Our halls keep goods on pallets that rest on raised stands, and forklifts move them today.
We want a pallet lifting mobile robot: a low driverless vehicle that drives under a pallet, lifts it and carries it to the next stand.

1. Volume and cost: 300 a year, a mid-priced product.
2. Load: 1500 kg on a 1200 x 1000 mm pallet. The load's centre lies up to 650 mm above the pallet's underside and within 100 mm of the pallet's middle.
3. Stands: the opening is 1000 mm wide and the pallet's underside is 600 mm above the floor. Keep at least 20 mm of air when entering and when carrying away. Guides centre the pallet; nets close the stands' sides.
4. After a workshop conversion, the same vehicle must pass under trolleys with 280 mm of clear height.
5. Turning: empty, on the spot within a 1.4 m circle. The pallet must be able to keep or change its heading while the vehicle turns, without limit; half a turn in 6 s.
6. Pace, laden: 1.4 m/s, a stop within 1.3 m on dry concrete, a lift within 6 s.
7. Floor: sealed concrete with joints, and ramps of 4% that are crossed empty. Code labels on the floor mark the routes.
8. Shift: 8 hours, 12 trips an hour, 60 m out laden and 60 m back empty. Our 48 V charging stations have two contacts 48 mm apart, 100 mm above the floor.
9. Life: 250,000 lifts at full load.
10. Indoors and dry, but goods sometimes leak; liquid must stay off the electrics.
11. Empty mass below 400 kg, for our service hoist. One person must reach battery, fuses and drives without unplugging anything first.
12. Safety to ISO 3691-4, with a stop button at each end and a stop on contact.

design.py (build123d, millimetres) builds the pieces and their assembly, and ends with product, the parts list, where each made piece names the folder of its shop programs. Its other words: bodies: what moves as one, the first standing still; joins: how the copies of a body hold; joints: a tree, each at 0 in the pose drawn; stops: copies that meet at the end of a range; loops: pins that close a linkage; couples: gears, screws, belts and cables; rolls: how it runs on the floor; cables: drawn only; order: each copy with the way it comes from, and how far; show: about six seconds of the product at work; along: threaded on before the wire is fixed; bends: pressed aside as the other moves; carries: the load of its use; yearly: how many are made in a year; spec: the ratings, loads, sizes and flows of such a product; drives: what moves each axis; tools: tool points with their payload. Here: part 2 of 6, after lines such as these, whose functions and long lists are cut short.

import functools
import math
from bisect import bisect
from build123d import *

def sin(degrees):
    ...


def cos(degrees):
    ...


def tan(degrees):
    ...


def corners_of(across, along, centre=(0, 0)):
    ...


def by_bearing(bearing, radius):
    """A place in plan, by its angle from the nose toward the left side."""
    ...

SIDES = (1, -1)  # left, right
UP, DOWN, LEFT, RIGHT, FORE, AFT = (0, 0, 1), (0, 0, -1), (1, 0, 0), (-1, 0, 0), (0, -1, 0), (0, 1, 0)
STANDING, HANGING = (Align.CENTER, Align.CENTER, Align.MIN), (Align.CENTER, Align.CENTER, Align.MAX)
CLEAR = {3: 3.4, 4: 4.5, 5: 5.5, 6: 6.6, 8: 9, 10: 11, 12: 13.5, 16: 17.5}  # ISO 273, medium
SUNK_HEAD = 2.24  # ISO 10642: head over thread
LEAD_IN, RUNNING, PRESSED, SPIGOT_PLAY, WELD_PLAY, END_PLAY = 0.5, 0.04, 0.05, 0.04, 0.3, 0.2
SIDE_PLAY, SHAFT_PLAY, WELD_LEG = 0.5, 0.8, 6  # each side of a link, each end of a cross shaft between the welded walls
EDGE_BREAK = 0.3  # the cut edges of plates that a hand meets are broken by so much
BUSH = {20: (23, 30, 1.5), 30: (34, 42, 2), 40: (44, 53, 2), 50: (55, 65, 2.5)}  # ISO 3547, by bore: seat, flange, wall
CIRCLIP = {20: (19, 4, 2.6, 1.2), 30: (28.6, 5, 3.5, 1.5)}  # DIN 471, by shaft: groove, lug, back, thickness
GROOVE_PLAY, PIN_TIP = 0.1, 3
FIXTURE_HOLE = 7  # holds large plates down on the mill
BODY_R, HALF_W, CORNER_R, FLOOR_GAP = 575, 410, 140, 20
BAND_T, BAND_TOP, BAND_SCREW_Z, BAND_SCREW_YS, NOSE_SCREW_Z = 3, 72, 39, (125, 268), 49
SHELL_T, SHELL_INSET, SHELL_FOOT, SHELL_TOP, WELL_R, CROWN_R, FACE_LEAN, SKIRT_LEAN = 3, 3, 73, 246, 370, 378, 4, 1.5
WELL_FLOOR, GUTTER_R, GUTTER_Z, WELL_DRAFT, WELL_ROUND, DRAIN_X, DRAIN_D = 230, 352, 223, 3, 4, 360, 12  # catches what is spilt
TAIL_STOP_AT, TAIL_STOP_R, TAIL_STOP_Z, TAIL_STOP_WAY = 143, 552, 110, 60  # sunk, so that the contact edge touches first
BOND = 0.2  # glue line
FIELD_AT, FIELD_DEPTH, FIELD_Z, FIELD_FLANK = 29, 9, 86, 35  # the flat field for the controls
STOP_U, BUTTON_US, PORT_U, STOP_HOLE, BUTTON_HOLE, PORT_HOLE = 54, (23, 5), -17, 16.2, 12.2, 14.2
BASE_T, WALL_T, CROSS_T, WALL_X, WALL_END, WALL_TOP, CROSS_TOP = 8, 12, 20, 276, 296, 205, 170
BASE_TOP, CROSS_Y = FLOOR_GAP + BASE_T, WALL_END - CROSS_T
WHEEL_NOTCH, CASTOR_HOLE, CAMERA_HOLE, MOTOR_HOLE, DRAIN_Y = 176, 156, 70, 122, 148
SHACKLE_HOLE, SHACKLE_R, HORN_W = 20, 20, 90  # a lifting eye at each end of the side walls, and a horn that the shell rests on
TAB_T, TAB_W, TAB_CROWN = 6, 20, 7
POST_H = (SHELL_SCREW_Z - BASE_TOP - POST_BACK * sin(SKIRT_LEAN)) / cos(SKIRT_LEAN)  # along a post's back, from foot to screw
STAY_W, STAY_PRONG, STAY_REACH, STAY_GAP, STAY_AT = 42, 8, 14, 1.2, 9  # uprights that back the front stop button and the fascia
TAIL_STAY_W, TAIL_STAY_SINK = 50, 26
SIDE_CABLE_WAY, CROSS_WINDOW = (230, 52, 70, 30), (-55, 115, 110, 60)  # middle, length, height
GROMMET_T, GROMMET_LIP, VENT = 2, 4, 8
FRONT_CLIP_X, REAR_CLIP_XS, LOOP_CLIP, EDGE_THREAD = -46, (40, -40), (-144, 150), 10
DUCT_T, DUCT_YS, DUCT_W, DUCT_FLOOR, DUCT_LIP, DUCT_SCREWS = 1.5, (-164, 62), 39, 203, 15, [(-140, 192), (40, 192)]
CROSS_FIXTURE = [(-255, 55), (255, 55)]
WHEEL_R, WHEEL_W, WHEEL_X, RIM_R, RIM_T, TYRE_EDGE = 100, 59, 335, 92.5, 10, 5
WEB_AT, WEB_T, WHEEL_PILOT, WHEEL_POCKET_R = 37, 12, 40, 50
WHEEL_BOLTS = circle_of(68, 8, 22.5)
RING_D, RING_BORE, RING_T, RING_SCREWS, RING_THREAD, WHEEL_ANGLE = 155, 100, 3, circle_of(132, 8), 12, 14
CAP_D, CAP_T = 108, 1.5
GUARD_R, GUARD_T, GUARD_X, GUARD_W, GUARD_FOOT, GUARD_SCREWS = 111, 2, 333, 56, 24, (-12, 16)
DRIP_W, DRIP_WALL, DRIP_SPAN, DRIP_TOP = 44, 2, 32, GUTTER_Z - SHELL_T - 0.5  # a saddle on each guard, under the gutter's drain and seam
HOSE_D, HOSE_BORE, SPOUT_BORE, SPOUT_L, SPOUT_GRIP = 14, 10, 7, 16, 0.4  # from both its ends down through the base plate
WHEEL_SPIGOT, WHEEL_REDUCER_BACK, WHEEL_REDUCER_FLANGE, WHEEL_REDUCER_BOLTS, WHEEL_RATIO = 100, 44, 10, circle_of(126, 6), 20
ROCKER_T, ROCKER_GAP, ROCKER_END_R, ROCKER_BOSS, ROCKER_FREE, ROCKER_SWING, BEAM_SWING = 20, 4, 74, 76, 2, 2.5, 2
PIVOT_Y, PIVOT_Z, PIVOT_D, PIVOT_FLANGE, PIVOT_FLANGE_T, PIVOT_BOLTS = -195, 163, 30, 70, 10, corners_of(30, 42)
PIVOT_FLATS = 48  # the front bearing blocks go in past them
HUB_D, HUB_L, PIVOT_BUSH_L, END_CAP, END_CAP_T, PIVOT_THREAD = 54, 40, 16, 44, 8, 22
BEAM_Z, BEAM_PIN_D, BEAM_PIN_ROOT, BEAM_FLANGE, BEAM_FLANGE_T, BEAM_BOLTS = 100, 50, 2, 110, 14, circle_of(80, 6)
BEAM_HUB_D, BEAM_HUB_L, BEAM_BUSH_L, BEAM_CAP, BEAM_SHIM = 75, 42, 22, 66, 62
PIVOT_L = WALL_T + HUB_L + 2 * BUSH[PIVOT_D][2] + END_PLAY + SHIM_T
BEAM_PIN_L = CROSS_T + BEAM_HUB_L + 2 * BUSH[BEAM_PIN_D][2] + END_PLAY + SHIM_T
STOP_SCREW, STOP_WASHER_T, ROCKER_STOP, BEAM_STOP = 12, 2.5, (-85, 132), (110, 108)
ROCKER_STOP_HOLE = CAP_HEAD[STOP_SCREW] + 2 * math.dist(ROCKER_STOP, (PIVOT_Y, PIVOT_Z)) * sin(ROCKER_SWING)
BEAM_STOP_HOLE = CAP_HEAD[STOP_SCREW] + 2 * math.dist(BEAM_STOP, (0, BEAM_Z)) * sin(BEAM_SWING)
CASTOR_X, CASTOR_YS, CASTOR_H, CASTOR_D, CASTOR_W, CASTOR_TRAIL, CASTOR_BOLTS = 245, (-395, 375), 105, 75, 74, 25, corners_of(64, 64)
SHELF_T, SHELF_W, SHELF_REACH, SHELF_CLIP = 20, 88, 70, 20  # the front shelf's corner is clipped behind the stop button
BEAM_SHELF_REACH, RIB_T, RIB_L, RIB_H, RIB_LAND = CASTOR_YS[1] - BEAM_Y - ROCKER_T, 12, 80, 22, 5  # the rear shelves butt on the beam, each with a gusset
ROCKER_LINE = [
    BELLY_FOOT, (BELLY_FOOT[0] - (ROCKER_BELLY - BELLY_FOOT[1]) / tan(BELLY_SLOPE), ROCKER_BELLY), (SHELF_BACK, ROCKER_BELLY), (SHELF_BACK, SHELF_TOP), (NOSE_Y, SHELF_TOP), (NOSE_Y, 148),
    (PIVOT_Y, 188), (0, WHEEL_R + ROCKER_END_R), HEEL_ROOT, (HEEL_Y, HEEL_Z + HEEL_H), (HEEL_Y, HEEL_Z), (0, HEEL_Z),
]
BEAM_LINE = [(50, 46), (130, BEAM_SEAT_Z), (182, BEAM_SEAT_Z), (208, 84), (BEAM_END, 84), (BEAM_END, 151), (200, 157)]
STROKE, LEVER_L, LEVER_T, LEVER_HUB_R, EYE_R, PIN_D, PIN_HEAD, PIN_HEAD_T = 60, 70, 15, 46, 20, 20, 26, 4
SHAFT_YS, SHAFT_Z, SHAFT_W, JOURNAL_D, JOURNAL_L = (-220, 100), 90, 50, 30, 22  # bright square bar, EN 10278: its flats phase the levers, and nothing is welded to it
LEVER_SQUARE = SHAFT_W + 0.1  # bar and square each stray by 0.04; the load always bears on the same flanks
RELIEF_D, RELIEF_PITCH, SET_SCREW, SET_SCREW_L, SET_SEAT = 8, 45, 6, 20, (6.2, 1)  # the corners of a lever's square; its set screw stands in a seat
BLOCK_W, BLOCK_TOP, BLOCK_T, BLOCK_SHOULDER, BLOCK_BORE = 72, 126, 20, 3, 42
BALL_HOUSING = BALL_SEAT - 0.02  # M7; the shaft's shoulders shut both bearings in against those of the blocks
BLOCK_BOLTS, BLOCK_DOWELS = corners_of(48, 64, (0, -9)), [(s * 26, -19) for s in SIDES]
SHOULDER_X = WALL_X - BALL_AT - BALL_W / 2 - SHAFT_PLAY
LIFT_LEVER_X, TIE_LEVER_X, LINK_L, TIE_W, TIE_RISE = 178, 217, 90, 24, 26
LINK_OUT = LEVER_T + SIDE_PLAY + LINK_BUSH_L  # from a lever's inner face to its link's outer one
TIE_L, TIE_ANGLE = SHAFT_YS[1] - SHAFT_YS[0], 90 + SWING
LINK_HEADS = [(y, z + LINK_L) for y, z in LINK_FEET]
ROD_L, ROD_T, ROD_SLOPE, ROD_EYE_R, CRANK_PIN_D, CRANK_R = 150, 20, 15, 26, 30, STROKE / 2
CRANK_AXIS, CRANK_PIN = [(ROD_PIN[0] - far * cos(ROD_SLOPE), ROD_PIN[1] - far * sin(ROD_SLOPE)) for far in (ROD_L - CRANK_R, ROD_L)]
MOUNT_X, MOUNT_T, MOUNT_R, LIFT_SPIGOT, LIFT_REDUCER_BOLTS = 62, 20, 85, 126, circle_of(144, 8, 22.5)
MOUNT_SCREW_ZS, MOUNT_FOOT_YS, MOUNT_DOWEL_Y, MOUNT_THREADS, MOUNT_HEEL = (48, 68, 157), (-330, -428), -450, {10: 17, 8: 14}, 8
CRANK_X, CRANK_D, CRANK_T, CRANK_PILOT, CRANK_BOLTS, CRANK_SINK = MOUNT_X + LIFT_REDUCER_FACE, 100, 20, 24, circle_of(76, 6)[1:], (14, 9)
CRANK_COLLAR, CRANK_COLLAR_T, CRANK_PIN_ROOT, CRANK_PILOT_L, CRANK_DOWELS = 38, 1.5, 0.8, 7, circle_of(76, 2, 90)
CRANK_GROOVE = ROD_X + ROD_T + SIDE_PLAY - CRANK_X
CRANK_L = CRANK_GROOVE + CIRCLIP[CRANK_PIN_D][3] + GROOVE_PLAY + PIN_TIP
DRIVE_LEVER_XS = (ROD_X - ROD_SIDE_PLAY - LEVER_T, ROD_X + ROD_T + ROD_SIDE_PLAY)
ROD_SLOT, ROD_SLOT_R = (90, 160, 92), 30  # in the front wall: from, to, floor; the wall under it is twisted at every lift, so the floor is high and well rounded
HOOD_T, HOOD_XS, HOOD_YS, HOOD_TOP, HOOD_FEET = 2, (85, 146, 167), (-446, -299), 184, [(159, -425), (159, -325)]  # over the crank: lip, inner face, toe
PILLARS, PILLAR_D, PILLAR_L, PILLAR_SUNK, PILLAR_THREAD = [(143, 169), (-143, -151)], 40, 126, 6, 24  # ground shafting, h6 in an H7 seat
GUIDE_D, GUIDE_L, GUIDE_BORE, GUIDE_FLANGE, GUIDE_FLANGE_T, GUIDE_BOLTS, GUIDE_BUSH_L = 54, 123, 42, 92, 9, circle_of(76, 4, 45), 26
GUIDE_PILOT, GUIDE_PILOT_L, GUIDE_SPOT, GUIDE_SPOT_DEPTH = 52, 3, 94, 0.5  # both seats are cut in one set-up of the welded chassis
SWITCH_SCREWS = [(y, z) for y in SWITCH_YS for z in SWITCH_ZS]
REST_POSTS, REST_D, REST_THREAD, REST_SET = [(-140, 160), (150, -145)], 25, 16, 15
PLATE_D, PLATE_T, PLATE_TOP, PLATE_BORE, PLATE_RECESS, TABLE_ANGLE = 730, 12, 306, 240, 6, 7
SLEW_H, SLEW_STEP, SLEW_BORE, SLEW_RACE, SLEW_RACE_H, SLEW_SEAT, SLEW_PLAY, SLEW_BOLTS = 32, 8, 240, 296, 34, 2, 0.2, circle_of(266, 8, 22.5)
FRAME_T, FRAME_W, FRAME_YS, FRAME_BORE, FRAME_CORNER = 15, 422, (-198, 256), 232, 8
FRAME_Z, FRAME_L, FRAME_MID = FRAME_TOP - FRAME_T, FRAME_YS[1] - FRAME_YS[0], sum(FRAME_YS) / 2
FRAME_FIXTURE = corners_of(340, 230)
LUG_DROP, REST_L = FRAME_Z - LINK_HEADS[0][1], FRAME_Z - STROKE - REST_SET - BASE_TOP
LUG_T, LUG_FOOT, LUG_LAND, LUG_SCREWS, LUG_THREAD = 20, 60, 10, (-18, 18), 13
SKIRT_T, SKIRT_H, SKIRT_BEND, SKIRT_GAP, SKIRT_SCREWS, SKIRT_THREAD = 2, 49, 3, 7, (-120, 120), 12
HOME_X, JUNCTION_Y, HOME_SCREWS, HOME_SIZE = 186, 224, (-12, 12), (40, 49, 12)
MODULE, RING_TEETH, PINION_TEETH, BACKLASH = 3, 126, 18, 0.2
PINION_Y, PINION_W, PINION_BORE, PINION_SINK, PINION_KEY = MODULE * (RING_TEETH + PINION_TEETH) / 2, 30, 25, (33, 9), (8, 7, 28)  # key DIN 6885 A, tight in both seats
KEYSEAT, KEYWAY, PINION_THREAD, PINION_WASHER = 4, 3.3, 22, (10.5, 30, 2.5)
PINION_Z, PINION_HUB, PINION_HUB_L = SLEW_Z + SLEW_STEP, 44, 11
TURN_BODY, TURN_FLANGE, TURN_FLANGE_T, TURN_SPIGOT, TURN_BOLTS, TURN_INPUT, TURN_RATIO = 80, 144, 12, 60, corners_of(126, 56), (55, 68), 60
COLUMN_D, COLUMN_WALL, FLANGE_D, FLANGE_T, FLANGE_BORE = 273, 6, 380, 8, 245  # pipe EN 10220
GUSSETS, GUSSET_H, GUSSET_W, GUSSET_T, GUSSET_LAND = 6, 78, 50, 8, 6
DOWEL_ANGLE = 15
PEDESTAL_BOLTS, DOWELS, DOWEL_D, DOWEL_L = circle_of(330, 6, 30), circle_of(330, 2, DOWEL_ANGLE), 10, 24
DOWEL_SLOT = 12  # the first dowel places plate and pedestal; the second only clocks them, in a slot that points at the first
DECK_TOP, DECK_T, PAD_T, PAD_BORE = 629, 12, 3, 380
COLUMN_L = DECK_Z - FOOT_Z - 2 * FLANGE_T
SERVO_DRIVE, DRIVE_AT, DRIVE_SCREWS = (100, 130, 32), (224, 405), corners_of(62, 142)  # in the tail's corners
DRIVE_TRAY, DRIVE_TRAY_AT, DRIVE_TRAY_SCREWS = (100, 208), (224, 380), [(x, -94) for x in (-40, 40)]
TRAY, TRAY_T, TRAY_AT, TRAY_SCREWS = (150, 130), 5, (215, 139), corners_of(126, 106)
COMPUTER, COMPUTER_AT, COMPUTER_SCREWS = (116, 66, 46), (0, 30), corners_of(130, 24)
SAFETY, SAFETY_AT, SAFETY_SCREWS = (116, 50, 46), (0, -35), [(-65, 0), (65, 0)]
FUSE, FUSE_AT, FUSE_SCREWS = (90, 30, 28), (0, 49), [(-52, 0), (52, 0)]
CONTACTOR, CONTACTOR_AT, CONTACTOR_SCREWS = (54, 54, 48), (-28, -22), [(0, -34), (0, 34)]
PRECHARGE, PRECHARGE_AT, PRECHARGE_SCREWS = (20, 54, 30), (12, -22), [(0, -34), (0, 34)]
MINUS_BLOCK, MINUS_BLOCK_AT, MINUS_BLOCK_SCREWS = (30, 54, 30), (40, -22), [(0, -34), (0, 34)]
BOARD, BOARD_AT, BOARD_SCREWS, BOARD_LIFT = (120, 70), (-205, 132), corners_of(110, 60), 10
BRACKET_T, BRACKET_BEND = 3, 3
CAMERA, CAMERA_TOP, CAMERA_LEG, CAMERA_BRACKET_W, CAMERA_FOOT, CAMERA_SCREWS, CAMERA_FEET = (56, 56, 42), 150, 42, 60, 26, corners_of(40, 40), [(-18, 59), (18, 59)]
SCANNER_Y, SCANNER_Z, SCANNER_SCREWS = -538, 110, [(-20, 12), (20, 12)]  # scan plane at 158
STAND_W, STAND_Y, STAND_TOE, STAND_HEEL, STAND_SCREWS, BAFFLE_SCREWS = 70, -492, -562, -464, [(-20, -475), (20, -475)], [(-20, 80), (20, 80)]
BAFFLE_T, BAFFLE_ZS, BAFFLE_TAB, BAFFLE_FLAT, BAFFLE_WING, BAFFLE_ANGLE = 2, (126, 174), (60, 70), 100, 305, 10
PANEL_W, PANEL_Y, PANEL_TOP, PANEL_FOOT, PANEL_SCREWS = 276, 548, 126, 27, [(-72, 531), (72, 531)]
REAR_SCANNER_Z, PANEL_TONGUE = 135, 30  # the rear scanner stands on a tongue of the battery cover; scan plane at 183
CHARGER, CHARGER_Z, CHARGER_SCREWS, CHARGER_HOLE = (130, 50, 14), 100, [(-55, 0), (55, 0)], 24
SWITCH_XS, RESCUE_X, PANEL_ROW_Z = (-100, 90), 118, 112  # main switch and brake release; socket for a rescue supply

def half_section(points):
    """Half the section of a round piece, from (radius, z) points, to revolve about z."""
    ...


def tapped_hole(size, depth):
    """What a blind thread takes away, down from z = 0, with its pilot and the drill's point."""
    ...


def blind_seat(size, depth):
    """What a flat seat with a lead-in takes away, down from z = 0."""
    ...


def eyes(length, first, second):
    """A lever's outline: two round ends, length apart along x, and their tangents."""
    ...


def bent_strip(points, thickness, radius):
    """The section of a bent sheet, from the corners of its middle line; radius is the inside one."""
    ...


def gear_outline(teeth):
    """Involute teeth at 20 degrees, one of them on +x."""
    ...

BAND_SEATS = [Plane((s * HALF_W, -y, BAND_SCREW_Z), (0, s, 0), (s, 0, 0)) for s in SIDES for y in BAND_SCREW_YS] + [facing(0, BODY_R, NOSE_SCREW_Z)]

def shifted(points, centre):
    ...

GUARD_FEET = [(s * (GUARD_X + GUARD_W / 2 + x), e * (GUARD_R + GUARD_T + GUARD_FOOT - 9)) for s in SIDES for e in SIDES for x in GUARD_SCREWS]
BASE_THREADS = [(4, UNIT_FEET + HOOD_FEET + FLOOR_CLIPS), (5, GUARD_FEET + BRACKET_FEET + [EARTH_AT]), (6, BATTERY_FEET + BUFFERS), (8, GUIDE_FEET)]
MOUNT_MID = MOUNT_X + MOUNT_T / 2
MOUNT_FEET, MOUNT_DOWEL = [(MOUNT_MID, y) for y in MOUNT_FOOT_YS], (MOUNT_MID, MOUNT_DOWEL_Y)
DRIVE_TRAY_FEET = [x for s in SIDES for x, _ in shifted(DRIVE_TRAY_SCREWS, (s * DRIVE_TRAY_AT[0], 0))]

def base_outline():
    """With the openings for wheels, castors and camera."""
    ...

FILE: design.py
def make_base_plate():
    with BuildPart() as plate:
        extrude(base_outline(), BASE_T, UP)
        chamfer(plate.faces().sort_by(Axis.Z)[0].edges(), EDGE_BREAK)  # the upper edges lie inside the band
        with BuildSketch():
            with Locations(*PILLARS):
                Circle(VENT / 2)
            with Locations(*corners_of(2 * DRAIN_X, 2 * DRAIN_Y)):
                Circle(HOSE_D / 2)
            with Locations(*[Rot(0, 0, turn) * Location(Plane((seat.origin.X, seat.origin.Y), seat.x_dir, UP)) for turn in (0, 180) for seat in BAND_SEATS]):
                Rectangle(TAB_W + WELD_PLAY, 2 * (BAND_T + TAB_T) + WELD_PLAY)  # locates a band tab
        extrude(amount=BASE_T, mode=Mode.SUBTRACT)
        with Locations(*[(x, y, BASE_T) for x, y in PILLARS]):
            CounterBoreHole(GUIDE_PILOT / 2, GUIDE_SPOT / 2, GUIDE_SPOT_DEPTH, GUIDE_PILOT_L + 2 * GUIDE_SPOT_DEPTH)
        with Locations(MOUNT_DOWEL):
            Hole(DOWEL_D / 2)
        with Locations(Plane((0, 0, 0), LEFT, DOWN)):
            for size, places in BASE_THREADS:
                with Locations(*[(x, -y) for x, y in places]):
                    CounterSinkHole(size / 2, size / 2 + EDGE_BREAK, counter_sink_angle=90)
            with Locations(*[(x, -y) for x, y in REST_POSTS + MOUNT_FEET]):
                CounterSinkHole(CLEAR[8] / 2, 8 * SUNK_HEAD / 2, counter_sink_angle=90)
    return plate.part


BLOCK_HOLES, BLOCK_DOWEL_HOLES = [[p for y in SHAFT_YS for p in shifted(points, (y, SHAFT_Z))] for points in (BLOCK_BOLTS, BLOCK_DOWELS)]


def top_edge(x, height, thickness):
    """A place in the middle of a wall's upper edge."""
    return Plane((x, height, thickness / 2), LEFT, AFT)


def make_side_wall(s):
    """x runs aft on the left wall and forward on the right one, so that z points out of the robot on both."""
    flip = lambda points: [(s * y, z) for y, z in points]
    with BuildPart() as wall:
        with BuildSketch():
            with Locations((0, (BASE_TOP + WALL_TOP) / 2)):
                Rectangle(2 * WALL_END, WALL_TOP - BASE_TOP)
            with Locations((0, WALL_TOP - SHACKLE_R)):
                SlotCenterToCenter(2 * (WALL_END + SHACKLE_R), 2 * SHACKLE_R)
                with GridLocations(2 * (WALL_END + SHACKLE_R), 0, 2, 1):
                    Circle(SHACKLE_HOLE / 2, mode=Mode.SUBTRACT)
            with Locations((0, WALL_TOP)):
                RectangleRounded(HORN_W, 2 * (WELL_FLOOR - SHELL_T - BOND - WALL_TOP), 12)
            fillet(vertices().filter_by(lambda v: min(math.dist((abs(v.X), v.Y), at) for at in ((WALL_END, WALL_TOP - 2 * SHACKLE_R), (HORN_W / 2, WALL_TOP))) < 0.01), 6)
            with Locations((0, WHEEL_R)):
                Circle(MOTOR_HOLE / 2, mode=Mode.SUBTRACT)
            with Locations(*flip([SIDE_CABLE_WAY[:2]])):
                SlotOverall(*SIDE_CABLE_WAY[2:], mode=Mode.SUBTRACT)
        extrude(amount=WALL_T)
        with Locations((0, 0, WALL_T)):
            with Locations(*flip([(PIVOT_Y, PIVOT_Z)])):
                CounterSinkHole(PIVOT_D / 2, PIVOT_D / 2 + LEAD_IN, counter_sink_angle=90)
            with Locations(*flip(BLOCK_HOLES)):
                CounterSinkHole(CLEAR[10] / 2, 10 * SUNK_HEAD / 2, counter_sink_angle=90)
            for size, places in ((8, shifted(PIVOT_BOLTS, (PIVOT_Y, PIVOT_Z))), (STOP_SCREW, [ROCKER_STOP]), (5, shifted(TRAY_SCREWS, TRAY_AT)), (DOWEL_D, BLOCK_DOWEL_HOLES)):
                with Locations(*flip(places)):
                    Hole(size / 2)
        if s < 0:
            for size, places in ((CLEAR[4], SWITCH_SCREWS), (4, [*DUCT_SCREWS, LOOP_CLIP])):
                with Locations(*flip(places)):
                    Hole(size / 2)
    return wall.part


def make_left_wall():
    return make_side_wall(1)


def make_right_wall():
    return make_side_wall(-1)


def make_front_wall():
    """It takes the connecting rod's 21 kN from the reducer mount."""
    with BuildPart() as wall:
        with BuildSketch():
            with Locations((0, (BASE_TOP + CROSS_TOP) / 2)):
                Rectangle(2 * WALL_X, CROSS_TOP - BASE_TOP)
            with Locations(((ROD_SLOT[0] + ROD_SLOT[1]) / 2, CROSS_TOP)):
                RectangleRounded(ROD_SLOT[1] - ROD_SLOT[0], 2 * (CROSS_TOP - ROD_SLOT[2]), ROD_SLOT_R, mode=Mode.SUBTRACT)
            with Locations(CROSS_WINDOW[:2]):
                SlotOverall(*CROSS_WINDOW[2:], mode=Mode.SUBTRACT)
        extrude(amount=CROSS_T)
        with Locations(*[(x, z, CROSS_T) for x, z in shifted(BOARD_SCREWS, BOARD_AT)]):
            add(tapped_hole(3, EDGE_THREAD), mode=Mode.SUBTRACT)
        with Locations(top_edge(FRONT_CLIP_X, CROSS_TOP, CROSS_T)):
            add(tapped_hole(4, EDGE_THREAD), mode=Mode.SUBTRACT)
        with Locations(*[(MOUNT_MID, z) for z in MOUNT_SCREW_ZS]):
            Hole(CLEAR[10] / 2)
    return wall.part


def make_rear_wall():
    """Without windows: the end beam's overhung pin twists it. z points forward."""
    with BuildPart() as wall:
        with BuildSketch():
            with Locations((0, (BASE_TOP + CROSS_TOP) / 2)):
                Rectangle(2 * WALL_X, CROSS_TOP - BASE_TOP)
        extrude(amount=CROSS_T)
        with Locations((0, BEAM_Z, CROSS_T)):
            CounterSinkHole(BEAM_PIN_D / 2, BEAM_PIN_D / 2 + BEAM_PIN_ROOT, counter_sink_angle=90)
        for size, places in ((10, shifted(BEAM_BOLTS, (0, BEAM_Z))), (STOP_SCREW, [BEAM_STOP]), (FIXTURE_HOLE, CROSS_FIXTURE)):
            with Locations(*places):
                Hole(size / 2)
        for size, places in ((5, DRIVE_TRAY_FEET), (4, REAR_CLIP_XS)):
            with Locations(*[top_edge(x, CROSS_TOP, CROSS_T) for x in places]):
                add(tapped_hole(size, EDGE_THREAD + 3), mode=Mode.SUBTRACT)
    return wall.part


MOUNT_FIXTURE, MOUNT_BACK, MOUNT_FLOOR = [(64, 66), (-68, -54)], -WALL_END - CRANK_AXIS[0], BASE_TOP - CRANK_AXIS[1]
MOUNT_SEATS = [(10, Plane((MOUNT_BACK, z - CRANK_AXIS[1], MOUNT_T / 2), UP, LEFT)) for z in MOUNT_SCREW_ZS]
MOUNT_SEATS += [(8, Plane((y - CRANK_AXIS[0], MOUNT_FLOOR, MOUNT_T / 2), UP, FORE)) for y in MOUNT_FOOT_YS]
MOUNT_DOWEL_SEAT, MOUNT_DOWEL_DEPTH = Plane((MOUNT_DOWEL_Y - CRANK_AXIS[0], MOUNT_FLOOR, MOUNT_T / 2), UP, FORE), DOWEL_L - BASE_T + 2


def mount_outline(stock=0):
    """Its heel is cut back over the front wall's weld; stock lies on the two edges that bear."""
    back, floor = MOUNT_BACK + stock, MOUNT_FLOOR - stock
    with BuildSketch() as outline:
        Polygon((-MOUNT_R, floor), (back, floor), (back, MOUNT_R), (-MOUNT_R, MOUNT_R), align=None)
        fillet(vertices().group_by(Axis.Y)[-1].sort_by(Axis.X)[0], MOUNT_R - 10)
        chamfer(vertices().group_by(Axis.Y)[0].sort_by(Axis.X)[-1], MOUNT_HEEL + 2 * stock)
    return outline.sketch


def make_reducer_mount():
    """Screwed to the front wall and the base plate, so that no weld lies under the reducer's flange."""
    with BuildPart() as mount:
        extrude(mount_outline(), MOUNT_T, UP)
        with Locations((0, 0, MOUNT_T)):
            CounterSinkHole(LIFT_SPIGOT / 2, LIFT_SPIGOT / 2 + LEAD_IN, counter_sink_angle=90)
        for size, places in ((8, LIFT_REDUCER_BOLTS), (FIXTURE_HOLE, MOUNT_FIXTURE)):
            with Locations(*places):
                Hole(size / 2)
        for size, seat in MOUNT_SEATS:
            with Locations(seat):
                add(tapped_hole(size, MOUNT_THREADS[size]), mode=Mode.SUBTRACT)
        with Locations(MOUNT_DOWEL_SEAT):
            Cylinder(DOWEL_D / 2, MOUNT_DOWEL_DEPTH, align=HANGING, mode=Mode.SUBTRACT)
    return mount.part


def make_tab(screw):
    """An upright with an M5 thread at its origin, screw above its foot."""
    with BuildPart() as tab:
        with BuildSketch():
            with Locations((0, (TAB_CROWN - screw) / 2)):
                Rectangle(TAB_W, screw + TAB_CROWN)
            fillet(vertices().group_by(Axis.Y)[-1], 5)
        extrude(amount=TAB_T)
        Hole(5 / 2)
    return tab.part


def make_band_tab():
    return make_tab(BAND_SCREW_Z - FLOOR_GAP)


def make_nose_tab():
    return make_tab(NOSE_SCREW_Z - FLOOR_GAP)


def make_shell_post():
    """Leans with the shell's skirt; its foot is bevelled to stand flat on the base plate."""
    with BuildPart() as post:
        add(make_tab(POST_H + TAB_T))
        split(bisect_by=Plane((0, -POST_H, 0), z_dir=(0, cos(SKIRT_LEAN), sin(SKIRT_LEAN))))
    return post.part


def make_fascia_stay():
    """Stands behind the plastic under and beside the stop button, and takes the blow; the button draws off over its sill."""
    height = FIELD_Z + STAY_REACH - BASE_TOP
    with BuildPart() as stay:
        with BuildSketch():
            Rectangle(STAY_W, height, align=(Align.CENTER, Align.MIN))
            with Locations((STAY_PRONG, height)):
                Rectangle(STAY_W, 4 * STAY_REACH, mode=Mode.SUBTRACT)
            fillet(vertices().filter_by(lambda v: v.Y > 1), 3)
        extrude(amount=TAB_T)
    return stay.part


def make_tail_stay():
    """Carries the rear stop button at its origin; it is sunk from behind to the button's thickest panel."""
    foot = BASE_TOP - TAIL_STOP_Z
    with BuildPart() as stay:
        with BuildSketch():
            Circle(TAIL_STAY_W / 2)
            Rectangle(TAIL_STAY_W, -foot, align=(Align.CENTER, Align.MAX))
        extrude(amount=TAB_T)
        with Locations((0, 0, TAB_T)):
            CounterBoreHole(STOP_HOLE / 2, TAIL_STAY_SINK / 2, TAB_T - SHELL_T)
    return stay.part


def make_wheel_guard():
    """x is the robot's y, y its z."""
    r, foot, toe = GUARD_R + GUARD_T / 2, BASE_TOP + GUARD_T / 2, GUARD_R + GUARD_T + GUARD_FOOT
    with BuildPart() as guard:
        with BuildSketch():
            with Locations((0, WHEEL_R)):
                Circle(GUARD_R + GUARD_T)
                Circle(GUARD_R, mode=Mode.SUBTRACT)
            split(bisect_by=Plane.ZX.offset(WHEEL_R))
            for s in SIDES:
                add(bent_strip([(s * r, WHEEL_R), (s * r, foot), (s * toe, foot)], GUARD_T, GUARD_T))
        extrude(amount=GUARD_W / 2, both=True)
        with Locations(*[(y, BASE_TOP, x - GUARD_X - GUARD_W / 2) for x, y in GUARD_FEET if x > 0]):
            Cylinder(CLEAR[5] / 2, 4 * GUARD_T, rotation=(90, 0, 0), mode=Mode.SUBTRACT)
    return guard.part


DRIP_R = GUARD_R + GUARD_T + BOND
SPOUT_R = DRIP_R + HOSE_D / 2 + LEAD_IN
SPOUTS = [Plane((s * SPOUT_R * sin(DRIP_SPAN), SPOUT_R * cos(DRIP_SPAN), 0), UP, (s * cos(DRIP_SPAN), -sin(DRIP_SPAN), 0)) for s in SIDES]


def saddle(inset, top):
    """The drip tray's side view, drawn in by inset, about the wheel's axis."""
    heel = inset / sin(DRIP_SPAN)
    with BuildSketch() as outline:
        Polygon((0, heel), *[(s * (top - heel) * tan(DRIP_SPAN), top) for s in SIDES], align=None)
        Circle(DRIP_R + inset, mode=Mode.SUBTRACT)
    return outline.sketch


def make_drip_tray():
    """What the gutter's drain and seam let through runs down its floor to a spout at each end."""
    with BuildPart() as tray:
        extrude(saddle(0, DRIP_TOP - WHEEL_R), DRIP_W / 2, both=True)
        extrude(saddle(DRIP_WALL, DRIP_TOP - WHEEL_R + 1), DRIP_W / 2 - DRIP_WALL, both=True, mode=Mode.SUBTRACT)
        with Locations(*SPOUTS):
            Cylinder((HOSE_BORE + SPOUT_GRIP) / 2, SPOUT_L, align=STANDING)
        chamfer([tray.edges().filter_by(GeomType.CIRCLE).sort_by_distance(spout.offset(SPOUT_L).origin)[0] for spout in SPOUTS], LEAD_IN)
        with Locations(*[spout.offset(-DRIP_WALL) for spout in SPOUTS]):
            Cylinder(SPOUT_BORE / 2, SPOUT_L + DRIP_WALL, align=STANDING, mode=Mode.SUBTRACT)
    return tray.part


# ================================================================ Suspension
ROCKER_FIXTURE = [(-140, 128), (-310, 135)]


def make_rocker_plate():
    """The castor's shelf is welded into the step under its nose."""
    with BuildPart() as rocker:
        with BuildSketch():
            Polygon(*ROCKER_LINE[::-1], align=None)
            for corner in (ROCKER_LINE[1], ROCKER_LINE[5], ROCKER_LINE[9]):
                fillet(vertices().sort_by_distance(corner)[0], 12)
            with Locations((0, WHEEL_R)):
                Circle(ROCKER_END_R)
            with Locations((PIVOT_Y, PIVOT_Z)):
                Circle(ROCKER_BOSS / 2)
            for size, at in ((HUB_D + WELD_PLAY, (PIVOT_Y, PIVOT_Z)), (ROCKER_STOP_HOLE, ROCKER_STOP)):
                with Locations(at):
                    Circle(size / 2, mode=Mode.SUBTRACT)
        extrude(amount=ROCKER_T)
        for size, places in ((WHEEL_SPIGOT, [(0, WHEEL_R)]), (8, shifted(WHEEL_REDUCER_BOLTS, (0, WHEEL_R))), (FIXTURE_HOLE, ROCKER_FIXTURE)):
            with Locations(*places):
                Hole(size / 2)
    return rocker.part


def make_end_beam():
    with BuildPart() as beam:
        with BuildSketch():
            Polygon(*BEAM_LINE, *[(-x, z) for x, z in BEAM_LINE[::-1]], align=None)
            fillet(vertices(), 12)
            for size, at in ((BEAM_HUB_D + WELD_PLAY, (0, BEAM_Z)), (BEAM_STOP_HOLE, BEAM_STOP)):
                with Locations(at):
                    Circle(size / 2, mode=Mode.SUBTRACT)
        extrude(amount=ROCKER_T)
    return beam.part


def make_shelf(length, clip=0):
    """The castor's axis is its origin; it reaches so far along x to its carrier."""
    with BuildPart() as shelf:
        with BuildSketch():
            with Locations(((length - SHELF_W / 2) / 2, 0)):
                Rectangle(length + SHELF_W / 2, SHELF_W)
            fillet(vertices().group_by(Axis.X)[0], 10)
            if clip:
                chamfer(vertices().group_by(Axis.X)[-1].sort_by(Axis.Y)[0], clip)
        extrude(amount=SHELF_T)
        with Locations(*CASTOR_BOLTS):
            Hole(CLEAR[8] / 2)
    return shelf.part


def make_castor_shelf():
    return make_shelf(SHELF_REACH, SHELF_CLIP)


def make_beam_shelf():
    return make_shelf(BEAM_SHELF_REACH)


def make_beam_gusset():
    heel = WELD_LEG + 2  # cut back over the shelf's weld
    with BuildPart() as gusset:
        with BuildSketch():
            Polygon((heel, 0), (RIB_L, 0), (RIB_L, RIB_LAND), (3 * RIB_LAND, RIB_H), (0, RIB_H), (0, heel), align=None)
        extrude(amount=RIB_T)
    return gusset.part


ROCKER_HUB, BEAM_HUB = (PIVOT_D, HUB_D, HUB_L), (BEAM_PIN_D, BEAM_HUB_D, BEAM_HUB_L)  # pin, outside, length
ROCKER_PIN = (PIVOT_D, PIVOT_L, 0, PIVOT_FLANGE, PIVOT_FLANGE_T)  # size, length, root radius, flange, its height
BEAM_PIN = (BEAM_PIN_D, BEAM_PIN_L, BEAM_PIN_ROOT, BEAM_FLANGE, BEAM_FLANGE_T)


def make_hub(pin, outside, length):
    with BuildPart() as hub:
        Cylinder(outside / 2, length, align=STANDING)
        Hole(BUSH[pin][0] / 2)
        chamfer(hub.edges().filter_by(GeomType.CIRCLE), LEAD_IN)
    return hub.part


def make_pivot_hub():
    return make_hub(*ROCKER_HUB)


def make_beam_hub():
    return make_hub(*BEAM_HUB)


def make_flanged_pin(size, length, root, flange, flange_t):
    with BuildPart() as pin:
        Cylinder(flange / 2, flange_t, align=HANGING)
        Cylinder((size - RUNNING) / 2, length, align=STANDING)
        chamfer(pin.edges().filter_by(GeomType.CIRCLE).group_by(Axis.Z)[-1], 2 * LEAD_IN)
        if root:
            fillet(pin.edges().filter_by(GeomType.CIRCLE).group_by(Axis.Z)[1].sort_by(SortBy.RADIUS)[0], root)
        with Locations((0, 0, length)):
            add(tapped_hole(10, PIVOT_THREAD), mode=Mode.SUBTRACT)
    return pin.part


def make_pivot_pin():
    with BuildPart() as pin:
        add(make_flanged_pin(*ROCKER_PIN))
        Box(PIVOT_FLATS, 2 * PIVOT_FLANGE, 3 * PIVOT_L, mode=Mode.INTERSECT)
        with Locations(*PIVOT_BOLTS):
            Hole(CLEAR[8] / 2)
    return pin.part


def make_beam_pin():
    """Its screws are sunk, as the turntable's reducer comes down in front of them."""
    with BuildPart() as pin:
        add(make_flanged_pin(*BEAM_PIN))
        with Locations(Plane((0, 0, -BEAM_FLANGE_T), LEFT, DOWN)), Locations(*BEAM_BOLTS):
            CounterSinkHole(CLEAR[10] / 2, 10 * SUNK_HEAD / 2, counter_sink_angle=90)
    return pin.part


def make_cap(size):
    with BuildPart() as cap:
        Cylinder(size / 2, END_CAP_T, align=STANDING)
        with Locations((0, 0, END_CAP_T)):
            CounterSinkHole(CLEAR[10] / 2, 10 * SUNK_HEAD / 2, counter_sink_angle=90)
    return cap.part


def make_end_cap():
    return make_cap(END_CAP)


def make_beam_cap():
    return make_cap(BEAM_CAP)


# ================================================================ Drive wheels
WHEEL_PROFILE = [
    (RIM_R - RIM_T, 0), (RIM_R, 0), (RIM_R, WHEEL_W), (CAP_D / 2 + 0.2, WHEEL_W), (CAP_D / 2 + 0.2, WHEEL_W - CAP_T), (WHEEL_POCKET_R, WHEEL_W - CAP_T),
    (WHEEL_POCKET_R, WEB_AT + WEB_T), (WHEEL_PILOT / 2, WEB_AT + WEB_T), (WHEEL_PILOT / 2, WEB_AT + LEAD_IN), (WHEEL_PILOT / 2 + LEAD_IN, WEB_AT),
    (RIM_R - RIM_T - 3, WEB_AT), (RIM_R - RIM_T, WEB_AT - 3),
]


def make_wheel_centre():
    with BuildPart() as centre:
        revolve(half_section(WHEEL_PROFILE), Axis.Z)
        with Locations(*WHEEL_BOLTS):
            Hole(CLEAR[8] / 2)
        with Locations(*[(x, y, WHEEL_W) for x, y in RING_SCREWS]):
            add(tapped_hole(5, RING_THREAD), mode=Mode.SUBTRACT)
    return centre.part


def make_tyre():
    with BuildPart() as tyre:
        Cylinder(WHEEL_R, WHEEL_W, align=STANDING)
        fillet(tyre.edges().filter_by(GeomType.CIRCLE), TYRE_EDGE)
        Hole(RIM_R)
    return tyre.part


def make_wheel_ring():
    with BuildPart() as ring:
        Cylinder(RING_D / 2, RING_T, align=STANDING)
        Hole(RING_BORE / 2)
        with Locations(*RING_SCREWS):
            Hole(CLEAR[5] / 2)
    return ring.part


def make_hub_cap():
    with BuildPart() as cap:
        Cylinder(CAP_D / 2, CAP_T, align=STANDING)
    return cap.part


# ================================================================ Lift
LIFT_SEATS = [(-SHAFT_W / 2, 0, s * (LIFT_LEVER_X + LEVER_T / 2)) for s in SIDES]
TIE_SEATS = [(0, -SHAFT_W / 2, x + LEVER_T / 2) for x in (TIE_LEVER_X, -TIE_LEVER_X - LEVER_T, *DRIVE_LEVER_XS)]


def make_cross_shaft():
    """Its x lies along the levers that lift."""
    with BuildPart() as shaft:
        Box(SHAFT_W, SHAFT_W, 2 * SHOULDER_X)
        Cylinder((JOURNAL_D - RUNNING) / 2, 2 * (SHOULDER_X + JOURNAL_L))
        ends = shaft.edges().filter_by(GeomType.CIRCLE).group_by(Axis.Z)
        chamfer(ends[0] + ends[-1], 2 * LEAD_IN)
        with Locations(*[Plane(at, UP, (*at[:2], 0)) for at in LIFT_SEATS + TIE_SEATS]):
            Cylinder(SET_SEAT[0] / 2, SET_SEAT[1], align=HANGING, mode=Mode.SUBTRACT)
    return shaft.part


def set_screw_seat(turn):
    """On a lever's rim, square to the flat behind its hub."""
    way = (-cos(turn), -sin(turn), 0)
    return Plane(Vector(way) * LEVER_HUB_R + (0, 0, LEVER_T / 2), UP, way)


def make_arm(turn):
    """A lever whose square is turned by so much against its eye."""
    with BuildPart() as lever:
        with BuildSketch():
            add(eyes(LEVER_L, LEVER_HUB_R, EYE_R))
            with Locations(Rot(0, 0, turn)):
                Rectangle(LEVER_SQUARE, LEVER_SQUARE, mode=Mode.SUBTRACT)
                with GridLocations(RELIEF_PITCH, RELIEF_PITCH, 2, 2):
                    Circle(RELIEF_D / 2, mode=Mode.SUBTRACT)
        extrude(amount=LEVER_T)
        with Locations((LEVER_L, 0, LEVER_T)):
            CounterSinkHole(PIN_D / 2, PIN_D / 2 + LEAD_IN, counter_sink_angle=90)
        with Locations(set_screw_seat(turn)):
            Hole(SET_SCREW / 2, LEVER_HUB_R - SHAFT_W / 2)
    return lever.part


def make_lever():
    return make_arm(0)


def make_fork_lever():
    return make_arm(-ROD_SLOPE)


def make_bearing_block():
    with BuildPart() as block:
        with BuildSketch():
            with Locations((0, (BASE_TOP + WELD_LEG + BLOCK_TOP) / 2 - SHAFT_Z)):  # clear of the wall's weld
                RectangleRounded(BLOCK_W, BLOCK_TOP - BASE_TOP - WELD_LEG, 10)
        extrude(amount=BLOCK_T)
        with Locations((0, 0, BLOCK_T)):
            add(blind_seat(BALL_HOUSING, BLOCK_T - BLOCK_SHOULDER), mode=Mode.SUBTRACT)
        for size, places in ((BLOCK_BORE, [(0, 0)]), (10, BLOCK_BOLTS), (DOWEL_D, BLOCK_DOWELS)):
            with Locations(*places):
                Hole(size / 2)
    return block.part


def make_link():
    with BuildPart() as link:
        extrude(eyes(LINK_L, EYE_R, EYE_R), LEVER_T, UP)
        with Locations((0, 0, LEVER_T), (LINK_L, 0, LEVER_T)):
            CounterSinkHole(BUSH[PIN_D][0] / 2, BUSH[PIN_D][0] / 2 + LEAD_IN, counter_sink_angle=90)
    return link.part


def make_tie_rod():
    """Arched over the drive motor."""
    ends = [(s * TIE_L / 2, 0) for s in SIDES]
    with BuildPart() as rod:
        with BuildSketch():
            with BuildLine():
                flanks = [ThreePointArc((TIE_L / 2, y), (0, TIE_RISE + y), (-TIE_L / 2, y)) for y in (-TIE_W / 2, TIE_W / 2)]
                for end in (0, 1):
                    Line(*[flank @ end for flank in flanks])
            make_face()
            with Locations(*ends):
                Circle(EYE_R)
            fillet(vertices().filter_by(lambda v: abs(v.X) < TIE_L / 2 - 5 and abs(v.Y) > 0.1), 10)
        extrude(amount=LEVER_T)
        with Locations(*[(x, y, LEVER_T) for x, y in ends]):
            CounterSinkHole(BUSH[PIN_D][0] / 2, BUSH[PIN_D][0] / 2 + LEAD_IN, counter_sink_angle=90)
    return rod.part


def make_connecting_rod():
    with BuildPart() as rod:
        extrude(eyes(ROD_L, ROD_EYE_R, EYE_R), ROD_T, UP)
        for x, size in ((0, BUSH[CRANK_PIN_D][0]), (ROD_L, BUSH[PIN_D][0])):
            with Locations((x, 0, ROD_T)):
                CounterSinkHole(size / 2, size / 2 + LEAD_IN, counter_sink_angle=90)
    return rod.part


LINK_PIN = (PIN_D, PIN_HEAD, PIN_HEAD_T, LEVER_T, LINK_OUT + SIDE_PLAY)  # size, head, head's height, pressed length, grip
FORK_PIN = (PIN_D, PIN_HEAD, PIN_HEAD_T, LEVER_T, DRIVE_LEVER_XS[1] + LEVER_T - DRIVE_LEVER_XS[0] + 2 * SIDE_PLAY)


def circlip_groove(size):
    """What a DIN 471 groove takes away, up from z = 0."""
    with BuildPart(mode=Mode.PRIVATE) as groove:
        Cylinder(size / 2 + 1, CIRCLIP[size][3] + GROOVE_PLAY, align=STANDING)
        Hole(CIRCLIP[size][0] / 2)
    return groove.part

def make_pin(size, head, head_t, pressed, grip):
    """A headed pin that is pressed into one piece on the bench, and runs in the next."""
    with BuildPart() as pin:
        Cylinder(head / 2, head_t, align=HANGING)
        Cylinder((size + PRESSED) / 2, pressed, align=STANDING)
        Cylinder((size - RUNNING) / 2, grip + CIRCLIP[size][3] + GROOVE_PLAY + PIN_TIP, align=STANDING)
        chamfer(pin.edges().filter_by(GeomType.CIRCLE).group_by(Axis.Z)[-1], 2 * LEAD_IN)
        with Locations((0, 0, grip)):
            add(circlip_groove(size), mode=Mode.SUBTRACT)
    return pin.part


def make_link_pin():
    return make_pin(*LINK_PIN)


def make_fork_pin():
    return make_pin(*FORK_PIN)


def make_crank():
    """Web and pin are one piece."""
    with BuildPart() as crank:
        Cylinder(CRANK_D / 2, CRANK_T, align=STANDING)
        with Locations((CRANK_R, 0)):
            Cylinder(CRANK_COLLAR / 2, CRANK_T + CRANK_COLLAR_T, align=STANDING)
            Cylinder((CRANK_PIN_D - RUNNING) / 2, CRANK_L, align=STANDING)
        rings = crank.edges().filter_by(GeomType.CIRCLE).group_by(Axis.Z)
        chamfer(rings[-1], 2 * LEAD_IN)
        fillet(crank.edges().filter_by(GeomType.CIRCLE).group_by(Axis.Z)[2].sort_by(SortBy.RADIUS)[0], CRANK_PIN_ROOT)
        with Locations((CRANK_R, 0, CRANK_GROOVE)):
            add(circlip_groove(CRANK_PIN_D), mode=Mode.SUBTRACT)
        with Locations(Plane((0, 0, 0), LEFT, DOWN)):
            add(blind_seat(CRANK_PILOT, CRANK_PILOT_L), mode=Mode.SUBTRACT)
        with Locations(*[(x, y, CRANK_T) for x, y in CRANK_BOLTS]):
            CounterBoreHole(CLEAR[8] / 2, CRANK_SINK[0] / 2, CRANK_SINK[1])
        with Locations(*CRANK_DOWELS):
            Hole(DOWEL_D / 2)
    return crank.part


def make_crank_hood():
    """Covers the crank from above, the side and the front while the lift is up; the rod's slot behind it stays open."""
    t, (lip, inner, toe), (front, back) = HOOD_T, HOOD_XS, HOOD_YS
    x, low, high = inner + t / 2, BASE_TOP + 2 * t, HOOD_TOP - t
    with BuildPart() as hood:
        with Locations((inner, front + t, low)):
            Box(t, back - front - t, high - low, align=Align.MIN)
        for end, z in ((lip, HOOD_TOP + t / 2), (toe, BASE_TOP + t / 2)):
            extrude(Plane.XZ.offset(-back) * bent_strip([(x, (low + high) / 2), (x, z), (end, z)], t, t), back - front - 2 * t, FORE)
        extrude(Pos(0, 0, low + t) * bent_strip([(x, (front + back) / 2), (x, front - t / 2), (lip, front - t / 2)], t, t), high - low - 2 * t, UP)
        with Locations(*HOOD_FEET):
            Hole(CLEAR[4] / 2)
    return hood.part


def make_guide_sleeve():
    """Its pilot and its flange's face place it in the base plate."""
    with BuildPart() as sleeve:
        Cylinder((GUIDE_PILOT - SPIGOT_PLAY) / 2, GUIDE_PILOT_L, align=HANGING)
        chamfer(sleeve.edges().sort_by(Axis.Z)[0], LEAD_IN)
        Cylinder(GUIDE_FLANGE / 2, GUIDE_FLANGE_T, align=STANDING)
        Cylinder(GUIDE_D / 2, GUIDE_L, align=STANDING)
        with Locations((0, 0, GUIDE_L)):
            CounterBoreHole(GUIDE_BORE / 2, BUSH[PILLAR_D][0] / 2, GUIDE_BUSH_L)
        chamfer(sleeve.edges().filter_by(GeomType.CIRCLE).group_by(Axis.Z)[-1], LEAD_IN)
        with Locations(*GUIDE_BOLTS):
            Hole(CLEAR[8] / 2)
    return sleeve.part


def make_guide_pillar():
    """Its whole end is drawn into a seat of the lift frame: the joint stays shut to 400 N m, and the turntable's peak gives 230."""
    with BuildPart() as pillar:
        Cylinder(PILLAR_D / 2, PILLAR_L, align=HANGING)
        chamfer(pillar.edges().filter_by(GeomType.CIRCLE), 2 * LEAD_IN)
        add(tapped_hole(16, PILLAR_THREAD), mode=Mode.SUBTRACT)
    return pillar.part


def make_rest_post():
    """A bolt in the lift frame is set from above to just touch it at the bottom of the stroke. Drawn upside down."""
    with BuildPart() as post:
        Cylinder(REST_D / 2, REST_L, align=HANGING)
        chamfer(post.edges().filter_by(GeomType.CIRCLE), 2 * LEAD_IN)
        add(tapped_hole(8, REST_THREAD), mode=Mode.SUBTRACT)
    return post.part


# ================================================================ Lift frame, turntable, pedestal
SKIRT_SEATS = [Plane((x, FRAME_MID - e * FRAME_L / 2, FRAME_T / 2), (e, 0, 0), (0, -e, 0)) for e in SIDES for x in SKIRT_SCREWS]
SKIRT_SEATS += [Plane((e * FRAME_W / 2, FRAME_MID + y, FRAME_T / 2), (0, e, 0), (e, 0, 0)) for e in SIDES for y in SKIRT_SCREWS]
BLOCK_SEATS = [Plane((HOME_X + x, FRAME_YS[0], FRAME_T / 2), LEFT, FORE) for x in HOME_SCREWS]
BLOCK_SEATS += [Plane((-FRAME_W / 2, JUNCTION_Y + y, FRAME_T / 2), FORE, RIGHT) for y in HOME_SCREWS]


LUG_BOLTS = [(s * (LIFT_LEVER_X + LEVER_T - LUG_T / 2), y + along) for y, _ in LINK_HEADS for s in SIDES for along in LUG_SCREWS]
LUG_SEATS = [top_edge(x, LUG_DROP, LUG_T) for x in LUG_SCREWS]


def make_lift_frame():
    """Nothing is welded to it; the slewing ring's seat and the pinion's bore are cut in one set-up."""
    with BuildPart() as frame:
        with BuildSketch():
            with Locations((0, FRAME_MID)):
                RectangleRounded(FRAME_W, FRAME_L, FRAME_CORNER)
        extrude(amount=FRAME_T)
        with Locations((0, 0, FRAME_T)):
            CounterBoreHole(FRAME_BORE / 2, (SLEW_RACE + SLEW_PLAY) / 2, SLEW_SEAT)
            with Locations(*LUG_BOLTS):
                CounterSinkHole(CLEAR[8] / 2, 8 * SUNK_HEAD / 2, counter_sink_angle=90)
        with Locations(Plane((0, 0, 0), LEFT, DOWN)):
            for size, depth, places in ((PILLAR_D, PILLAR_SUNK, PILLARS), (TURN_SPIGOT, FRAME_T, [(0, PINION_Y)])):
                with Locations(*[(x, -y) for x, y in places]):
                    add(blind_seat(size, depth), mode=Mode.SUBTRACT)
        for size, places in ((10, SLEW_BOLTS), (8, shifted(TURN_BOLTS, (0, PINION_Y))), (CLEAR[16], PILLARS), (12, REST_POSTS), (FIXTURE_HOLE, FRAME_FIXTURE)):
            with Locations(*places):
                Hole(size / 2)
        with Locations(*SKIRT_SEATS, *BLOCK_SEATS):
            add(tapped_hole(4, SKIRT_THREAD), mode=Mode.SUBTRACT)
    return frame.part


def lug_outline(stock=0):
    with BuildSketch() as outline:
        Circle(EYE_R)
        side = [(EYE_R * cos(20), -EYE_R * sin(20)), (LUG_FOOT / 2, LUG_DROP - LUG_LAND), (LUG_FOOT / 2, LUG_DROP + stock)]
        Polygon(*side, *[(-x, y) for x, y in side[::-1]], align=None)
    return outline.sketch


def make_frame_lug():
    with BuildPart() as lug:
        extrude(lug_outline(), LUG_T, UP)
        with Locations((0, 0, LUG_T)):
            CounterBoreHole(PIN_D / 2, PIN_HEAD / 2 + 0.5, LUG_T - LEVER_T)
        with Locations(*LUG_SEATS):
            add(tapped_hole(8, LUG_THREAD), mode=Mode.SUBTRACT)
    return lug.part


SKIRT_X, SKIRT_Y = (FRAME_W + SKIRT_T) / 2, (FRAME_L + SKIRT_T) / 2
SKIRT_LINE = [(SKIRT_GAP - SKIRT_X, -SKIRT_Y), (SKIRT_X, -SKIRT_Y), (SKIRT_X, SKIRT_Y - SKIRT_GAP)]
SKIRT_HOLES = [Pos(0, -FRAME_MID) * seat.location for seat in SKIRT_SEATS] + [Rot(0, 0, a) * Pos(0, -FRAME_MID) * seat.location for seat in BLOCK_SEATS for a in (0, 180)]


def make_frame_skirt():
    """Two sides of the guard round the gears, about the frame's middle; the second copy is turned half round."""
    with BuildPart() as skirt:
        extrude(bent_strip(SKIRT_LINE, SKIRT_T, SKIRT_BEND), SKIRT_H, UP)
        with Locations(*SKIRT_HOLES):
            Cylinder(CLEAR[4] / 2, 3 * SKIRT_T, mode=Mode.SUBTRACT)
    return skirt.part


def make_pinion():
    with BuildPart() as pinion:
        extrude(gear_outline(PINION_TEETH), PINION_W, UP)
        Cylinder(PINION_HUB / 2, PINION_HUB_L, align=HANGING)
        with Locations((0, 0, PINION_W)):
            CounterBoreHole(PINION_BORE / 2, PINION_SINK[0] / 2, PINION_SINK[1])
        Box(PINION_BORE / 2 + KEYWAY, PINION_KEY[0], 2 * PINION_W, align=(Align.MIN, Align.CENTER, Align.CENTER), mode=Mode.SUBTRACT)
    return pinion.part


HOME_FLAG = (HOME_X, FRAME_YS[0] - SKIRT_T - HOME_SIZE[2] / 2)


def dowel_slot():
    with BuildSketch() as slot:
        with Locations(DOWELS[1]):
            SlotOverall(DOWEL_SLOT, DOWEL_D, rotation=DOWEL_ANGLE)
    return slot.sketch


def make_lifting_plate():
    with BuildPart() as plate:
        Cylinder(PLATE_D / 2, PLATE_T, align=STANDING)
        chamfer(plate.edges().filter_by(GeomType.CIRCLE), EDGE_BREAK)
        with Locations((0, 0, PLATE_T)):
            CounterBoreHole(PLATE_BORE / 2, FLANGE_D / 2 + LEAD_IN, PLATE_RECESS)
        for size, places in ((CLEAR[12], PEDESTAL_BOLTS), (DOWEL_D, DOWELS[:1]), (12, [by_bearing(0, math.hypot(*HOME_FLAG))])):
            with Locations(*places):
                Hole(size / 2)
        extrude(dowel_slot(), PLATE_T, UP, mode=Mode.SUBTRACT)
    return plate.part


def make_column():
    with BuildPart() as column:
        Cylinder(COLUMN_D / 2, COLUMN_L, align=STANDING)
        Hole(COLUMN_D / 2 - COLUMN_WALL)
    return column.part


def make_column_flange():
    with BuildPart() as flange:
        Cylinder(FLANGE_D / 2, FLANGE_T, align=STANDING)
        chamfer(flange.edges().filter_by(GeomType.CIRCLE), EDGE_BREAK)
        Hole(FLANGE_BORE / 2)
        for size, places in ((CLEAR[12], PEDESTAL_BOLTS), (DOWEL_D, DOWELS[:1])):
            with Locations(*places):
                Hole(size / 2)
        extrude(dowel_slot(), FLANGE_T, UP, mode=Mode.SUBTRACT)
    return flange.part


def make_gusset():
    land = GUSSET_LAND
    with BuildPart() as gusset:
        with BuildSketch():  # the heel is cut back over the column's weld
            Polygon((2 * land, 0), (GUSSET_W, 0), (GUSSET_W, land), (land, GUSSET_H), (0, GUSSET_H), (0, 2 * land), align=None)
        extrude(amount=GUSSET_T)
    return gusset.part


def make_deck():
    with BuildPart() as deck:
        Cylinder(PLATE_D / 2, DECK_T, align=STANDING)
        chamfer(deck.edges().filter_by(GeomType.CIRCLE), EDGE_BREAK)
        with Locations(*[(x, y, DECK_T) for x, y in PEDESTAL_BOLTS]):
            CounterSinkHole(CLEAR[12] / 2, 12 * SUNK_HEAD / 2, counter_sink_angle=90)
    return deck.part


def make_deck_pad():
    with BuildPart() as pad:  # grips the pallet
        Cylinder(PLATE_D / 2, PAD_T, align=STANDING)
        Hole(PAD_BORE / 2)
    return pad.part


# ================================================================ Trays, brackets and boards
SIGNAL_TRAY_HOLES = shifted(COMPUTER_SCREWS, COMPUTER_AT) + shifted(SAFETY_SCREWS, SAFETY_AT)
POWER_TRAY_HOLES = shifted(FUSE_SCREWS, FUSE_AT) + shifted(CONTACTOR_SCREWS, CONTACTOR_AT) + shifted(PRECHARGE_SCREWS, PRECHARGE_AT) + shifted(MINUS_BLOCK_SCREWS, MINUS_BLOCK_AT)
DRIVE_TRAY_HOLES = shifted(DRIVE_SCREWS, (0, DRIVE_AT[1] - DRIVE_TRAY_AT[1]))


def make_tray(threads, size=TRAY, screws=TRAY_SCREWS):
    with BuildPart() as tray:
        with BuildSketch():
            RectangleRounded(*size, 6)
        extrude(amount=TRAY_T)
        with Locations(*[(x, y, TRAY_T) for x, y in screws]):
            CounterSinkHole(CLEAR[5] / 2, 5 * SUNK_HEAD / 2, counter_sink_angle=90)
        with Locations(*threads):
            Hole(4 / 2)
    return tray.part


def make_signal_tray():
    return make_tray(SIGNAL_TRAY_HOLES)


def make_power_tray():
    return make_tray(POWER_TRAY_HOLES)


def make_drive_tray():
    """Leads the drive's heat into the rear wall."""
    return make_tray(DRIVE_TRAY_HOLES, DRIVE_TRAY, DRIVE_TRAY_SCREWS)


LOW = BASE_TOP + BRACKET_T / 2
CAMERA_LINE = [(CAMERA_LEG + CAMERA_FOOT, LOW), (CAMERA_LEG, LOW), (CAMERA_LEG, CAMERA_TOP + BRACKET_T / 2), (-CAMERA[1] / 2, CAMERA_TOP + BRACKET_T / 2)]
STAND_LINE = [(STAND_HEEL, LOW), (STAND_Y - BRACKET_T / 2, LOW), (STAND_Y - BRACKET_T / 2, SCANNER_Z - BRACKET_T / 2), (STAND_TOE, SCANNER_Z - BRACKET_T / 2)]
PANEL_LINE = [(PANEL_Y - PANEL_FOOT, LOW), (PANEL_Y - BRACKET_T / 2, LOW), *[(y, REAR_SCANNER_Z - BRACKET_T / 2) for y in (PANEL_Y - BRACKET_T / 2, PANEL_Y - PANEL_TONGUE)]]
PANEL_HOLES = [(CHARGER_HOLE, 0, CHARGER_Z), (PORT_HOLE, RESCUE_X, PANEL_ROW_Z), *[(BUTTON_HOLE, x, PANEL_ROW_Z) for x in SWITCH_XS], *[(CLEAR[4], x, CHARGER_Z + z) for x, z in CHARGER_SCREWS]]
TONGUE_HOLES = [(x, -y) for x, y in shifted(SCANNER_SCREWS, (0, SCANNER_Y))]
DUCT_X, DUCT_Z = -WALL_X - WALL_T - DUCT_T / 2, DUCT_FLOOR - DUCT_T / 2
DUCT_LINE = [(DUCT_X, DUCT_Z - DUCT_LIP - 2), (DUCT_X, DUCT_Z), (DUCT_X - DUCT_W, DUCT_Z), (DUCT_X - DUCT_W, DUCT_Z + DUCT_LIP)]
DUCT_TIES = corners_of(DUCT_W - 20, DUCT_YS[1] - DUCT_YS[0] - 24, (DUCT_X - DUCT_W / 2, sum(DUCT_YS) / 2))
BAFFLE_LINE = [(s * (BAFFLE_FLAT / 2 + far * cos(BAFFLE_ANGLE)), STAND_Y + BAFFLE_T / 2 + far * sin(BAFFLE_ANGLE)) for s, far in ((-1, BAFFLE_WING), (-1, 0), (1, 0), (1, BAFFLE_WING))]
